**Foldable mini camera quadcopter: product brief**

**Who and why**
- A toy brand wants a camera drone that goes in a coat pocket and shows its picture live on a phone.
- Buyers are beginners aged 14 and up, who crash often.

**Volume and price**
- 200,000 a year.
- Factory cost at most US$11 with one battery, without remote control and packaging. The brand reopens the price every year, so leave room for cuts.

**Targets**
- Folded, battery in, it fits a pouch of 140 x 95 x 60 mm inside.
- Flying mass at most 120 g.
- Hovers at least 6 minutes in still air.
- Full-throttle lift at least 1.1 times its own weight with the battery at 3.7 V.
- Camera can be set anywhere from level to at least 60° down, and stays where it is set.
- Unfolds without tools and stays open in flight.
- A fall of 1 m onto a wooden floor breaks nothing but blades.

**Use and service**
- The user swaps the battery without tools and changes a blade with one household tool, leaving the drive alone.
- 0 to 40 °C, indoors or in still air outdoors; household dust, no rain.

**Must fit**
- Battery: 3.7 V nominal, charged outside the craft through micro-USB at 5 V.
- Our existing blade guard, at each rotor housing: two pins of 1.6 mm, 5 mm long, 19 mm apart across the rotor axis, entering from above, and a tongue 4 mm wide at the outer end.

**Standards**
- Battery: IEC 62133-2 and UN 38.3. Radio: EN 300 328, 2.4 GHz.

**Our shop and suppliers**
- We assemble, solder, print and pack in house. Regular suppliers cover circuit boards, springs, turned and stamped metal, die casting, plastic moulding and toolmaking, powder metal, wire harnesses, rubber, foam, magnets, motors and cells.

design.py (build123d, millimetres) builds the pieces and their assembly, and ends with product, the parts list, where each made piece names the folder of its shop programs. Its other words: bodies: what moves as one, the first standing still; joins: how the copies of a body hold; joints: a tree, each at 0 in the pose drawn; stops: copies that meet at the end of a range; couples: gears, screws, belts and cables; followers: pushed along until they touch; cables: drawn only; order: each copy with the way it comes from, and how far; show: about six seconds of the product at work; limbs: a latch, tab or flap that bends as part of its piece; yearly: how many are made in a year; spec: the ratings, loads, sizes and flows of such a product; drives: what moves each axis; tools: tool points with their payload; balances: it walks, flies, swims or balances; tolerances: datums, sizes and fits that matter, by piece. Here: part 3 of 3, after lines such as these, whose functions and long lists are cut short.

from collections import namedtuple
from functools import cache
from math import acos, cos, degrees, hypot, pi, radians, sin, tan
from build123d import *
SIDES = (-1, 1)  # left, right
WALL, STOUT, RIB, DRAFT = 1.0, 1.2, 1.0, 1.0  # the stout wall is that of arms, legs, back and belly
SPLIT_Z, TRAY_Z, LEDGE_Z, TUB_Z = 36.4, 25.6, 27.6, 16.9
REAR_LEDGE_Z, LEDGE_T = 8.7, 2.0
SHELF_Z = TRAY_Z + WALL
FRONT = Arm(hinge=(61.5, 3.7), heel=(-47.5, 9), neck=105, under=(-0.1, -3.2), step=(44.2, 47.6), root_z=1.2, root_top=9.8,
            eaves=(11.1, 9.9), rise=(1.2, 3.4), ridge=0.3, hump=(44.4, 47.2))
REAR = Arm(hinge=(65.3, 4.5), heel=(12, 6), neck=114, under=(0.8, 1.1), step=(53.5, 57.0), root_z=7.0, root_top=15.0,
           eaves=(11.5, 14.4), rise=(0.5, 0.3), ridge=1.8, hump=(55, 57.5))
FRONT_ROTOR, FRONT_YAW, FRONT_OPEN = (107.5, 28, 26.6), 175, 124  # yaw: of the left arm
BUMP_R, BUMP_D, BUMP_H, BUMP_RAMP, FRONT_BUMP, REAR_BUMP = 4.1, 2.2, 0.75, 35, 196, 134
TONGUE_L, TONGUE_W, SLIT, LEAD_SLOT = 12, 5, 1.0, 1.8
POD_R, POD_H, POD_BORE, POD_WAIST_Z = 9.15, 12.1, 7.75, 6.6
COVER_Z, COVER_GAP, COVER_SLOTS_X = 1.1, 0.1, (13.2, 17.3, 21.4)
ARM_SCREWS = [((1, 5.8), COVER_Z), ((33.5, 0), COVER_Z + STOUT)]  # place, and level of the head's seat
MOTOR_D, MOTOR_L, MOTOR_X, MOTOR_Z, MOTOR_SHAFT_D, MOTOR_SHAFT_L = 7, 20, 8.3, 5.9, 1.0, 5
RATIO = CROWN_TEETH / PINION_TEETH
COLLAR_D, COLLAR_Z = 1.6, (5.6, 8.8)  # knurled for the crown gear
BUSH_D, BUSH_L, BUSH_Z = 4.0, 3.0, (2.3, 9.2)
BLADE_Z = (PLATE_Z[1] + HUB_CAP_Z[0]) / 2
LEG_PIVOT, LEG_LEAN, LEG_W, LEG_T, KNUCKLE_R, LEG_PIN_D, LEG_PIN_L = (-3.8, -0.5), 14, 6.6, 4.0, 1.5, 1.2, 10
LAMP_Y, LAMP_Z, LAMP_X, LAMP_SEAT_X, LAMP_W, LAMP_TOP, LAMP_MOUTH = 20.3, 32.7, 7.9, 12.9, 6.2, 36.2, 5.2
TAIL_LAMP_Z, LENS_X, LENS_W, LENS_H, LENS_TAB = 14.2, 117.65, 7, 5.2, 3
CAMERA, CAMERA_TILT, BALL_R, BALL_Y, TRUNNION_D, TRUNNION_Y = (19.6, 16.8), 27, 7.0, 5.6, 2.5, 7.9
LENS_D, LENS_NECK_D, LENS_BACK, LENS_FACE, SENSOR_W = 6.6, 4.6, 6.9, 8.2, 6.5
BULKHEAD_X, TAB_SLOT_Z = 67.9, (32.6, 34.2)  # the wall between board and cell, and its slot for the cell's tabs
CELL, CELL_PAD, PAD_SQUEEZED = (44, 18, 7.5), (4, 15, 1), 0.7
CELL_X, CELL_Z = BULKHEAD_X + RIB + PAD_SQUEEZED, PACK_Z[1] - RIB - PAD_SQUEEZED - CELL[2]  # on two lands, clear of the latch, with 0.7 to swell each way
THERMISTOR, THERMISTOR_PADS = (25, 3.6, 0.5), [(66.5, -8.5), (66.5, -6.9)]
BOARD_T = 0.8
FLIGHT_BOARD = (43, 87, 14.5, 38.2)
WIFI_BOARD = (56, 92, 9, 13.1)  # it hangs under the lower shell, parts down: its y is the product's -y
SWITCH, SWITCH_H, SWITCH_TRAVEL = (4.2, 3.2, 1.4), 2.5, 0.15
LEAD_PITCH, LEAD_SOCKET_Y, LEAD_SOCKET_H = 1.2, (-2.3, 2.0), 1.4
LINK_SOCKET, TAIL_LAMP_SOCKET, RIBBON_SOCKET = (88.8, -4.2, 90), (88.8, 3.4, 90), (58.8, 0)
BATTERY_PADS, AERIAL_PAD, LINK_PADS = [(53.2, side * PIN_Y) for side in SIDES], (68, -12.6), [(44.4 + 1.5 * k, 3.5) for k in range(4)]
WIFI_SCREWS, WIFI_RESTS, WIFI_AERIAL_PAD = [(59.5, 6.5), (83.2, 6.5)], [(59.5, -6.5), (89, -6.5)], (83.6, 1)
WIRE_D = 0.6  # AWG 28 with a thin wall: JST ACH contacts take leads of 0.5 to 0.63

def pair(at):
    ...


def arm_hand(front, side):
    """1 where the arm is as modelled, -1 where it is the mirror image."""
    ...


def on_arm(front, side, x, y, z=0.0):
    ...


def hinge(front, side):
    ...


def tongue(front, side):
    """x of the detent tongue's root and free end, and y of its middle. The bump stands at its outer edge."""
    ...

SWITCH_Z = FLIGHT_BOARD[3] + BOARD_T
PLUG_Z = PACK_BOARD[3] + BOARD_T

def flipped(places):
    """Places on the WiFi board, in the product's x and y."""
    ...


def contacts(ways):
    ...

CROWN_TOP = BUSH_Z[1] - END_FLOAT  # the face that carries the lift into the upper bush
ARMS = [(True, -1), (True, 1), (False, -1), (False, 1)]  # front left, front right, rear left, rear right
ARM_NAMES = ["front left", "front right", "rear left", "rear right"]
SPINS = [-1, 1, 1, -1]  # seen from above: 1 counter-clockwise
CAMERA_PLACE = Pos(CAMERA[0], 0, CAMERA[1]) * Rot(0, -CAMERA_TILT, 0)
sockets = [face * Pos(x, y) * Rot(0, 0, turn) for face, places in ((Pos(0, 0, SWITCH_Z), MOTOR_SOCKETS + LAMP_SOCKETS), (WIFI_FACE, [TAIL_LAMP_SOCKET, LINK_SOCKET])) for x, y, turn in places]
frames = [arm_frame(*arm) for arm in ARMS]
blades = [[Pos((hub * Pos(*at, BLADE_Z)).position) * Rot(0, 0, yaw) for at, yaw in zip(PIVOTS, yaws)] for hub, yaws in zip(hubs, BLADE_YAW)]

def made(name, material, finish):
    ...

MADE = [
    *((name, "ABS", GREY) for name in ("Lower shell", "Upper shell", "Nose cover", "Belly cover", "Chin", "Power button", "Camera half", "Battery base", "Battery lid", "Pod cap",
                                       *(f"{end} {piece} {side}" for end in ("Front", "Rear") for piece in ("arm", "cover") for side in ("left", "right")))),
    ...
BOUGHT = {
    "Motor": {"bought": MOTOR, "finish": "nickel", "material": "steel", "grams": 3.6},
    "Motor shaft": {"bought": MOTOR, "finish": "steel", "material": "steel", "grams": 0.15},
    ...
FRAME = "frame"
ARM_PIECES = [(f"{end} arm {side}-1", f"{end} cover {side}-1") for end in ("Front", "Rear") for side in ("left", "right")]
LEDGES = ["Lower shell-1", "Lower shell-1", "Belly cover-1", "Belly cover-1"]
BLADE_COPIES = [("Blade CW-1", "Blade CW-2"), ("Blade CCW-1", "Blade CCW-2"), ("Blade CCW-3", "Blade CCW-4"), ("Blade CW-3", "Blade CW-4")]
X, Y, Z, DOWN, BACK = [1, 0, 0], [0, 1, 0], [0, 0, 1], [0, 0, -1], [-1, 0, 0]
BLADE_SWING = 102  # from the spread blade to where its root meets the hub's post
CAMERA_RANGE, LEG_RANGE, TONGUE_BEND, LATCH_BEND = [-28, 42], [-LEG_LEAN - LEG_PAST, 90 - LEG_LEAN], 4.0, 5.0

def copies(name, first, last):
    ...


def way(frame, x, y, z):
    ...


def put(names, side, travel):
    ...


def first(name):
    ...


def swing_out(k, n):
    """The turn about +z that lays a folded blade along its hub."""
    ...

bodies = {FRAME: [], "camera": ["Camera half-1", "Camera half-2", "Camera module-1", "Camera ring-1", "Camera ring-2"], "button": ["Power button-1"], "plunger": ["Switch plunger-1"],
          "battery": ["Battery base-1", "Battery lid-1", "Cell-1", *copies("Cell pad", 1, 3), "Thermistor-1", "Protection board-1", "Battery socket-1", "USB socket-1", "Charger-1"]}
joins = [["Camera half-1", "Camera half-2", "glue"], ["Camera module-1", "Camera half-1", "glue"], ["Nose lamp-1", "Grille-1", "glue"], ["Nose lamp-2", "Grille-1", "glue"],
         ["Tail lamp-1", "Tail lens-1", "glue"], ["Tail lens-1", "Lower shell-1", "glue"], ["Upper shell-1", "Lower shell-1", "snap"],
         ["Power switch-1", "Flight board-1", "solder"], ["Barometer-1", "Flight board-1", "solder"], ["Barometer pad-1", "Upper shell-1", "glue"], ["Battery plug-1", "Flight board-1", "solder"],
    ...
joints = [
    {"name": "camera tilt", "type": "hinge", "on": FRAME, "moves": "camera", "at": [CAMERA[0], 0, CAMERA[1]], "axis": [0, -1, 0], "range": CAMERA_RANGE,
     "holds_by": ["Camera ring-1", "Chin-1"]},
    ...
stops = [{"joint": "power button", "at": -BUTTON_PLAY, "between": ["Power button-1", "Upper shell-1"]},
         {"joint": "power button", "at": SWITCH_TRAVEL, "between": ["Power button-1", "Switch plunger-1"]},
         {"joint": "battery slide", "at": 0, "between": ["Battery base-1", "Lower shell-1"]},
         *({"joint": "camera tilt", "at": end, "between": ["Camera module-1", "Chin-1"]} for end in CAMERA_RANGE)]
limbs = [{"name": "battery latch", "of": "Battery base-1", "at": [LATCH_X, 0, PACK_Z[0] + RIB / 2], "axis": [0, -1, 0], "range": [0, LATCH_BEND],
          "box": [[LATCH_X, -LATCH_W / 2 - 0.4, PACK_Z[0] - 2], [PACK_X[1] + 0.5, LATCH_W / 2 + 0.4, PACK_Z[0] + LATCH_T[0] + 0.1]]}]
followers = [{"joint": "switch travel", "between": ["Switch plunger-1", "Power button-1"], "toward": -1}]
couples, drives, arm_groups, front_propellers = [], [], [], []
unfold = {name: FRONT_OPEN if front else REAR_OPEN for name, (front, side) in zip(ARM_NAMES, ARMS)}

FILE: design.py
for k, ((front, side), name, frame, (arm, cover)) in enumerate(zip(ARMS, ARM_NAMES, frames, ARM_PIECES)):
    n, fold, rotor, along = k + 1, f"{name} arm", f"{name} rotor", way(frame, 1, 0, 0)
    low_bush, top_bush, screws = f"Bush-{2 * n - 1}", f"Bush-{2 * n}", copies("Arm screw", 2 * n - 1, 2 * n)
    before = {} if front else {f"{ARM_NAMES[k - 2]} arm": FRONT_OPEN}
    opened = {**before, fold: unfold[name]}
    bodies[fold] = [arm, cover, f"Pod cap-{n}", f"Motor-{n}", low_bush, top_bush, *screws, *[f"Leg pin-{n}"] * front]
    bodies[rotor] = [f"Rotor shaft-{n}", f"Crown gear-{n}", f"Hub-{n}", f"Hub cap-{n}", f"Hub screw-{n}"]
    bodies[f"{name} motor"] = [f"Motor shaft-{n}", f"Pinion-{n}"]
    joins += [[low_bush, cover, "press"], [top_bush, f"Pod cap-{n}", "press"], [f"Pod cap-{n}", arm, "glue"], [f"Motor-{n}", cover, "glue"],
              [f"Pinion-{n}", f"Motor shaft-{n}", "press"], [f"Crown gear-{n}", f"Rotor shaft-{n}", "press"], [f"Hub-{n}", f"Rotor shaft-{n}", "press"]]
    joints += [
        {"name": fold, "type": "hinge", "on": FRAME, "moves": fold, "at": [*hinge(front, side), LEDGE_Z if front else REAR_LEDGE_Z],
         "axis": [0, 0, arm_hand(front, side)], "range": [0, unfold[name]], "after": before, "holds_by": [LEDGES[k], arm]},  # by the ledge's detent tongue
        {"name": rotor, "type": "hinge", "on": fold, "moves": rotor, "at": on_arm(front, side, 0, 0, BLADE_Z), "axis": [0, 0, SPINS[k]],
         "after": {**opened, **{f"{name} blade {b + 1}": swing_out(k, b) for b in range(2)}}},
        {"name": f"{name} motor", "type": "hinge", "on": fold, "moves": f"{name} motor", "at": on_arm(front, side, MOTOR_X, 0, MOTOR_Z), "axis": way(frame, -SPINS[k], 0, 0)},
    ]
    for b, copy in enumerate(BLADE_COPIES[k]):
        blade, out = f"{name} blade {b + 1}", swing_out(k, b)
        bodies[blade] = [copy]
        joints.append({"name": blade, "type": "hinge", "on": rotor, "moves": blade, "at": list(blades[k][b].position), "axis": Z,
                       "range": sorted((0, out + BLADE_SWING * (1 if out > 0 else -1))), "after": opened,
                       "holds_by": "load"})  # centrifugal force spreads it; it swings as far either way once its neighbour is out of the way
    stops += [{"joint": fold, "at": end, "between": [arm, LEDGES[k]]} for end in (0, unfold[name])]
    couples.append({"follows": f"{name} motor", "drive": rotor, "ratio": RATIO, "between": [f"Pinion-{n}", f"Crown gear-{n}"]})
    # 1.0 mN m at 1.5 A and 2.4 mN m at stall (3.6 A) at the motor, through 4:1 at 85%. Hover takes 2.2 mN m at 6,200 rpm.
    # Behind cell, guard, shunt and leads, a rotor lifts 32 g at 7,000 rpm with the cell at 3.7 V, and 30 g at 3.5 V.
    drives.append({"joint": rotor, "by": [f"Motor-{n}", f"Motor shaft-{n}"], "rated": 0.0034, "peak": 0.008, "speed": 42000})
    root, end, y = tongue(front, side)
    top = LEDGE_Z if front else REAR_LEDGE_Z
    limbs.append({"name": f"{name} detent", "of": LEDGES[k], "at": [root, y, top - LEDGE_T / 2], "axis": [0, 1 if front else -1, 0], "range": [0, TONGUE_BEND],
                  "box": [[min(root, end + 0.4 * (1 if front else -1)), y - TONGUE_W / 2 - 0.1, top - LEDGE_T - 0.1], [max(root, end + 0.4 * (1 if front else -1)), y + TONGUE_W / 2 + 0.1, top + BUMP_H + 0.1]]})
    followers.append({"joint": f"{name} detent", "between": [f"{name} detent", arm], "toward": -1})
    lower_first = BLADE_COPIES[k][::SPINS[k] if front else -SPINS[k]]
    propeller = [*(put(copy, Z, 10) for copy in lower_first), put(f"Hub cap-{n}", Z, 10), put(f"Hub screw-{n}", Z, 8)]
    front_propellers += propeller * front
    leg_steps = []
    if front:
        leg = f"{name} leg"
        rings = copies("Leg ring", 2 * n - 1, 2 * n)
        bodies[leg] = [f"Leg-{n}", *rings]
        joins.append([f"Leg pin-{n}", cover, "press"])
        joints.append({"name": leg, "type": "hinge", "on": fold, "moves": leg, "at": on_arm(front, side, LEG_PIVOT[0], 0, LEG_PIVOT[1]), "axis": way(frame, 0, -1, 0),
                       "range": LEG_RANGE, "after": opened, "lifted": True, "holds_by": [rings[0], cover]})
        stops += [{"joint": leg, "at": end, "between": [f"Leg-{n}", cover]} for end in LEG_RANGE]
        leg_steps = [put(f"Leg-{n}", DOWN, 8), put(rings, way(frame, -1, 0, 0), 6), put(f"Leg pin-{n}", way(frame, 0, 1, 0), 14)]
    arm_groups += [
        {"group": f"{name} motor", "steps": [{"put": [f"Motor-{n}", f"Motor shaft-{n}"]}, put(f"Pinion-{n}", way(frame, -1, 0, 0), 8)]},
        {"group": f"{name} cover", "steps": [first(cover), put(low_bush, Z, 8), *leg_steps, put(f"@{name} motor", Z, 10)]},
        {"group": f"{name} cap", "steps": [first(f"Pod cap-{n}"), put(top_bush, DOWN, 8)]},
        # gear and hub are pressed on the bench, with the shaft's end on an anvil; the finished spindle drops into its pod
        {"group": f"{name} spindle", "steps": [first(f"Rotor shaft-{n}"), put(f"Crown gear-{n}", DOWN, 12), put(f"@{name} cap", Z, 12), put(f"Hub-{n}", Z, 8)]},
        {"group": fold, "steps": [first(arm), put(f"@{name} cover", DOWN, 20), put(screws, DOWN, 12), put(f"@{name} spindle", Z, 16), *propeller * (not front)]},
    ]

order = [
    *arm_groups,
    {"group": "camera", "steps": [first("Camera half-1"), put("Camera module-1", Y, 10), put("Camera half-2", Y, 10),
                                  put("Camera ring-1", [0, -1, 0], 5), put("Camera ring-2", Y, 5)]},
    {"group": "chin", "steps": [first("Chin-1"), {**put("@camera", Z, 20), "turn": {"at": [CAMERA[0], 0, CAMERA[1]], "axis": [0, -1, 0], "angle": 35}}]},
    {"group": "grille", "steps": [first("Grille-1"), put(copies("Nose lamp", 1, 2), X, 12)]},
    {"group": "flight board", "steps": [first("Flight board-1"), put(["Power switch-1", "Switch plunger-1"], Z, 5), put("Barometer-1", Z, 5),
                                        put(copies("Lead socket", 1, 6), Z, 5), put("Battery plug-1", DOWN, 5)]},
    {"group": "WiFi board", "steps": [first("WiFi board-1"), put(["Lead socket-7", "Link socket-1"], DOWN, 5)]},
    {"group": "upper shell", "steps": [first("Upper shell-1"), put("Power button-1", DOWN, 20), put("Barometer pad-1", DOWN, 20)]},
    {"group": "tail lamp", "steps": [first("Tail lens-1"), put("Tail lamp-1", BACK, 8)]},
    {"group": "protection board", "steps": [first("Protection board-1"), put("Battery socket-1", Z, 5), put("USB socket-1", Z, 5), put("Charger-1", Z, 5)]},
    {"group": "cell", "steps": [first("Cell-1"), put("Cell pad-1", BACK, 5), put(copies("Cell pad", 2, 3), Z, 5), put("Thermistor-1", [0, -1, 0], 5)]},
    {"group": "battery", "steps": [first("Battery base-1"), put("@protection board", Z, 10), put("@cell", Z, 10), put("Battery lid-1", Z, 12)]},
    first("Lower shell-1"), put("@chin", DOWN, 15), put(copies("Chin screw", 1, 2), Z, 18), put("@grille", Z, 12),
    put("@front left arm", Z, 45), put("@front right arm", Z, 45),
    put("Nose cover-1", Z, 20), put(copies("Shell screw", 1, 2), DOWN, 12), put(copies("Hinge screw", 1, 4), Z, 14),
    put("@flight board", Z, 18), put(copies("Board screw", 1, 4), Z, 12),
    # the ribbon, the link and the tail lamp are plugged in under the open body; the belly carries no lead
    put("@WiFi board", DOWN, 10), put(copies("WiFi screw", 1, 2), DOWN, 10), put("@tail lamp", DOWN, 10), put(["Link plug-1", "Lead plug-7"], DOWN, 8),
    put("@rear left arm", DOWN, 30), put("@rear right arm", DOWN, 30), put("Belly cover-1", DOWN, 20), put(copies("Belly screw", 1, 3), DOWN, 24), put(copies("Stop screw", 1, 2), Z, 28),
    # motors and nose lamps are plugged in from above, before the upper shell closes the body
    put(copies("Lead plug", 1, 6), Z, 10), put("@upper shell", Z, 25), put(copies("Shell screw", 3, 4), DOWN, 30), *front_propellers, put("@battery", X, 70),
]


# Electrics. Rails: the cell's 3.7 V (12.5 A allowed; 3.5 A in hover, 5.2 A at full throttle) through the protection board, which opens at 11 A,
# and the 12 A socket and plug to the flight board; 3.0 V (0.1 A) from the flight board's regulator, which a two-second press of the power button latches on;
# 3.3 V (0.3 A) and 2.8 V (0.05 A) on the WiFi board.
# Charging, outside the craft: 5 V from the micro-USB socket through the charger on the protection board, set to 0.25 A; it reads the thermistor.
# Motors (1.2 A at full throttle): Q1 to Q4 of the flight board, with flyback diodes, a plug and two 0.6 mm leads each, through the arm and its hollow journal.
# The controller reads a shunt under each switch: it ramps the starts, holds a motor to 2 A, and stops all four when one is blocked for 0.3 s.
# Nose lamps: Q5, a plug and two 0.6 mm leads each. Inertial sensor, barometer and receiver: on the flight board.
# WiFi board: a plug and four leads (supply, ground, enable, commands); the tail lamp and the camera's ribbon plug into it. There are no brakes or encoders;
# the button, a lost signal or a flat cell takes the gate drive from all four motors.
def lead(d, colour, *stations):
    return {"d": d, "finish": f"{colour} plastic", "through": [[body, list(at), list(heading)] for body, at, heading in stations]}


def into_plug(socket, contact, ways=2):
    """Where a lead ends in the plug of a socket, and its heading there."""
    return (sockets[socket] * Pos(contacts(ways)[contact][0], LEAD_SOCKET_Y[0], 0.8)).position, way(sockets[socket], 0, 1, 0)


def motor_lead(k, wire):
    (front, side), body, s = ARMS[k], f"{ARM_NAMES[k]} arm", SIDES[wire]
    arm, along = FRONT if front else REAR, way(frames[k], 1, 0, 0)
    x, y = arm.hinge
    hx, hy, _ = on_arm(front, side, x, y + 0.4 * s)
    root_z = arm.root_z + 4.4
    inside = [((MOTOR_X + MOTOR_L, 2.5 * s, MOTOR_Z), along), ((37, 2.5 * s, MOTOR_Z), along), ((x - 13, y - 2.4 + 0.4 * s, root_z - 1), way(frames[k], 1, 0.3 * arm_hand(front, side), 0.2)),
              ((x - 6, y + 0.4 * s, root_z), along), ((x - 3.2, y + 0.4 * s, root_z), along), ((x, y + 0.4 * s, root_z + 3.2), Z)]
    end = into_plug(k, wire)
    if front:
        outside = [((hx, hy, SPLIT_Z + 1), Z), ((46.5 + 0.45 * s, side * 15.4, 40.6), (0, -side, 0.2)), end]
    else:
        outside = [((hx, hy, TUB_Z + 3), Z), ((103 + 0.5 * s, side * 13.8, 27), (-0.3, 0, 1)), ((101 + 0.5 * s, side * 13.4, 35), (-0.3, 0, 1)),
                   ((96, side * 10 + 0.5 * s, 39.2), (-1, -side * 0.5, 0.1)), ((90, end[0].Y, end[0].Z), BACK), end]
    colour = (("red", "blue") if SPINS[k] < 0 else ("white", "black"))[wire]
    return lead(WIRE_D, colour, *((body, on_arm(front, side, *at), heading) for at, heading in inside), *((FRAME, *station) for station in outside))


def fixed_lead(d, colour, *stations):
    return lead(d, colour, *((FRAME, *station) for station in stations))


UNDER_BOARD, ON_WIFI, LEG_PITCH = FLIGHT_BOARD[3], WIFI_BOARD[3] - BOARD_T, 1.25
CELL_PADS = pair((66.2, 2.4))
look_back = way(CAMERA_PLACE, 1, 0, 0)
cables = [
    *(motor_lead(k, wire) for k in range(4) for wire in range(2)),
    *(fixed_lead(0.6, colour, ((LAMP_SEAT_X + 5, side * LAMP_Y, LAMP_Z + s * LEG_PITCH), X), ((23, side * 15, LAMP_Z + s * LEG_PITCH), (0.4, -side, 0)),
                 ((35, side * 5.2 - 0.4 * s, LAMP_Z + 1), (1, 0, 0.3)), ((43, side * 5.2 - 0.4 * s, 40.5), X), ((47, side * 5.2 - 0.4 * s, 40.5), X), into_plug(4 + n, wire))
      for n, side in enumerate(SIDES) for wire, (s, colour) in enumerate(zip(SIDES, ("black", "red")))),
    *(fixed_lead(0.6, colour, ((LENS_X - 8.8, 0, TAIL_LAMP_Z + s * LEG_PITCH), BACK), ((100, -4.4, 13 + 0.4 * s), BACK), into_plug(6, wire))
      for wire, (s, colour) in enumerate(zip(SIDES, ("black", "red")))),
    *(fixed_lead(0.6, colour, ((x, y, UNDER_BOARD), DOWN), ((x, y, 30), DOWN), ((53, 2.2, 21 + 0.8 * k), X), ((88, into_plug(7, k, 4)[0].Y, 21), X),
                 ((94.6, into_plug(7, k, 4)[0].Y, TUB_Z), DOWN), into_plug(7, k, 4))
      for k, ((x, y), colour) in enumerate(zip(LINK_PADS, ("red", "black", "yellow", "white")))),
    lead(0.3, "#b87333", ("camera", (CAMERA_PLACE * Pos(1, 0, 0)).position, look_back), ("camera", (CAMERA_PLACE * Pos(BALL_R - 0.5, 0, 0)).position, look_back),
         (FRAME, (29.5, 0, 18.5), (0.4, 0, -1)), (FRAME, (32.5, 0, 16), X), (FRAME, (35.3, 0, 19.5), Z), (FRAME, (33, 0, SHELF_Z - 0.5), Z), (FRAME, (40, 0, 30), X), (FRAME, (46.5, 0, TUB_Z + 0.5), DOWN),
         (FRAME, (51, 0, 8.5), X), (FRAME, (RIBBON_SOCKET[0] - 1.9, 0, ON_WIFI - 0.5), X)),  # the camera's ribbon, with a loop for the tilt and one to plug it in
    fixed_lead(0.6, "grey", ((*AERIAL_PAD, SWITCH_Z), Z), ((71, -9.5, 41.8), (1, 0.7, 0)), ((84, -6, 41.4), X), ((97, -6, 39.5), X)),  # quarter-wave aerials
    fixed_lead(0.6, "grey", ((*flipped([WIFI_AERIAL_PAD])[0], ON_WIFI), DOWN), ((78, -4, 5), BACK), ((57, -4, 5), BACK)),
    *(lead(0.4, "silver", ("battery", (CELL_X, y, TAB_SLOT_Z[0] + 0.8), BACK), ("battery", (BULKHEAD_X, y, TAB_SLOT_Z[0] + 0.7), BACK), ("battery", (x, y, PLUG_Z), DOWN)) for x, y in CELL_PADS),  # the cell's tabs
    *(lead(0.4, "silver", ("battery", (CELL_X + 2, -CELL[1] / 2 - 0.25, TAB_SLOT_Z[0] + 0.7 + 0.3 * s), BACK), ("battery", (BULKHEAD_X, at[1] - 0.4, TAB_SLOT_Z[0] + 0.7 + 0.3 * s), BACK),
           ("battery", (*at, PLUG_Z), DOWN)) for at, s in zip(THERMISTOR_PADS, SIDES)),
]

# The faces that set a rotor's end float and the depth of its mesh are held closer than the rest: their tools are tuned on the first shots.
COVER_SEAT, POD_RIM = [0.7 - POD_BORE, 0, COVER_Z + STOUT], [-POD_BORE - 0.5, 0, POD_H]
tolerances = {
    **{arm.removesuffix("-1"): {"datums": [COVER_SEAT, [0, 0, COVER_Z], [*ARM_SCREWS[1][0], MOTOR_Z]], "features": [{"at": POD_RIM, "place": 0.08}]} for arm, _ in ARM_PIECES},
    "Pod cap": {"datums": [POD_RIM], "features": [{"at": [BUSH_D / 2 - 0.5, 0, BUSH_Z[1] + BUSH_L], "place": 0.05}]},
    "Crown gear": {"datums": [[COLLAR_D / 2 + 0.6, 0, BUSH_Z[0] + BUSH_L]], "features": [{"at": [COLLAR_D / 2 + 0.6, 0, CROWN_TOP], "place": 0.06}]},
}
spread = {f"{name} blade {b + 1}": swing_out(k, b) for k, name in enumerate(ARM_NAMES) for b in range(2)}
product = {
    "name": "Folding mini camera quadcopter",
    "yearly": 200000,
    "pieces": {**{name: entry for row in MADE for name, entry in made(*row).items()}, **BOUGHT},
    "bodies": bodies, "joins": joins, "joints": joints, "stops": stops, "couples": couples, "followers": followers, "limbs": limbs,
    "drives": drives, "balances": True, "cables": cables, "order": order, "tolerances": tolerances,
    "tools": [{"on": "Camera module-1", "at": list((CAMERA_PLACE * Pos(-LENS_FACE, 0, 0)).position), "payload_kg": 0}],
    "show": [
        {"move": {f"{name} arm": unfold[name] for name in ARM_NAMES[:2]}, "seconds": 1},
        {"move": {f"{name} arm": unfold[name] for name in ARM_NAMES[2:]}, "seconds": 1},
        {"move": {**spread, "camera tilt": -25, "power button": SWITCH_TRAVEL}, "seconds": 0.8},
        {"light": True, "move": {"power button": 0}, "seconds": 0.2},
        {"move": {**{f"{name} rotor": 1440 for name in ARM_NAMES}, "camera tilt": 30}, "seconds": 3, "steady": True},
    ],
    "spec": {"size": [125, 75, 50], "grams": 96, "volts": 3.7},
}
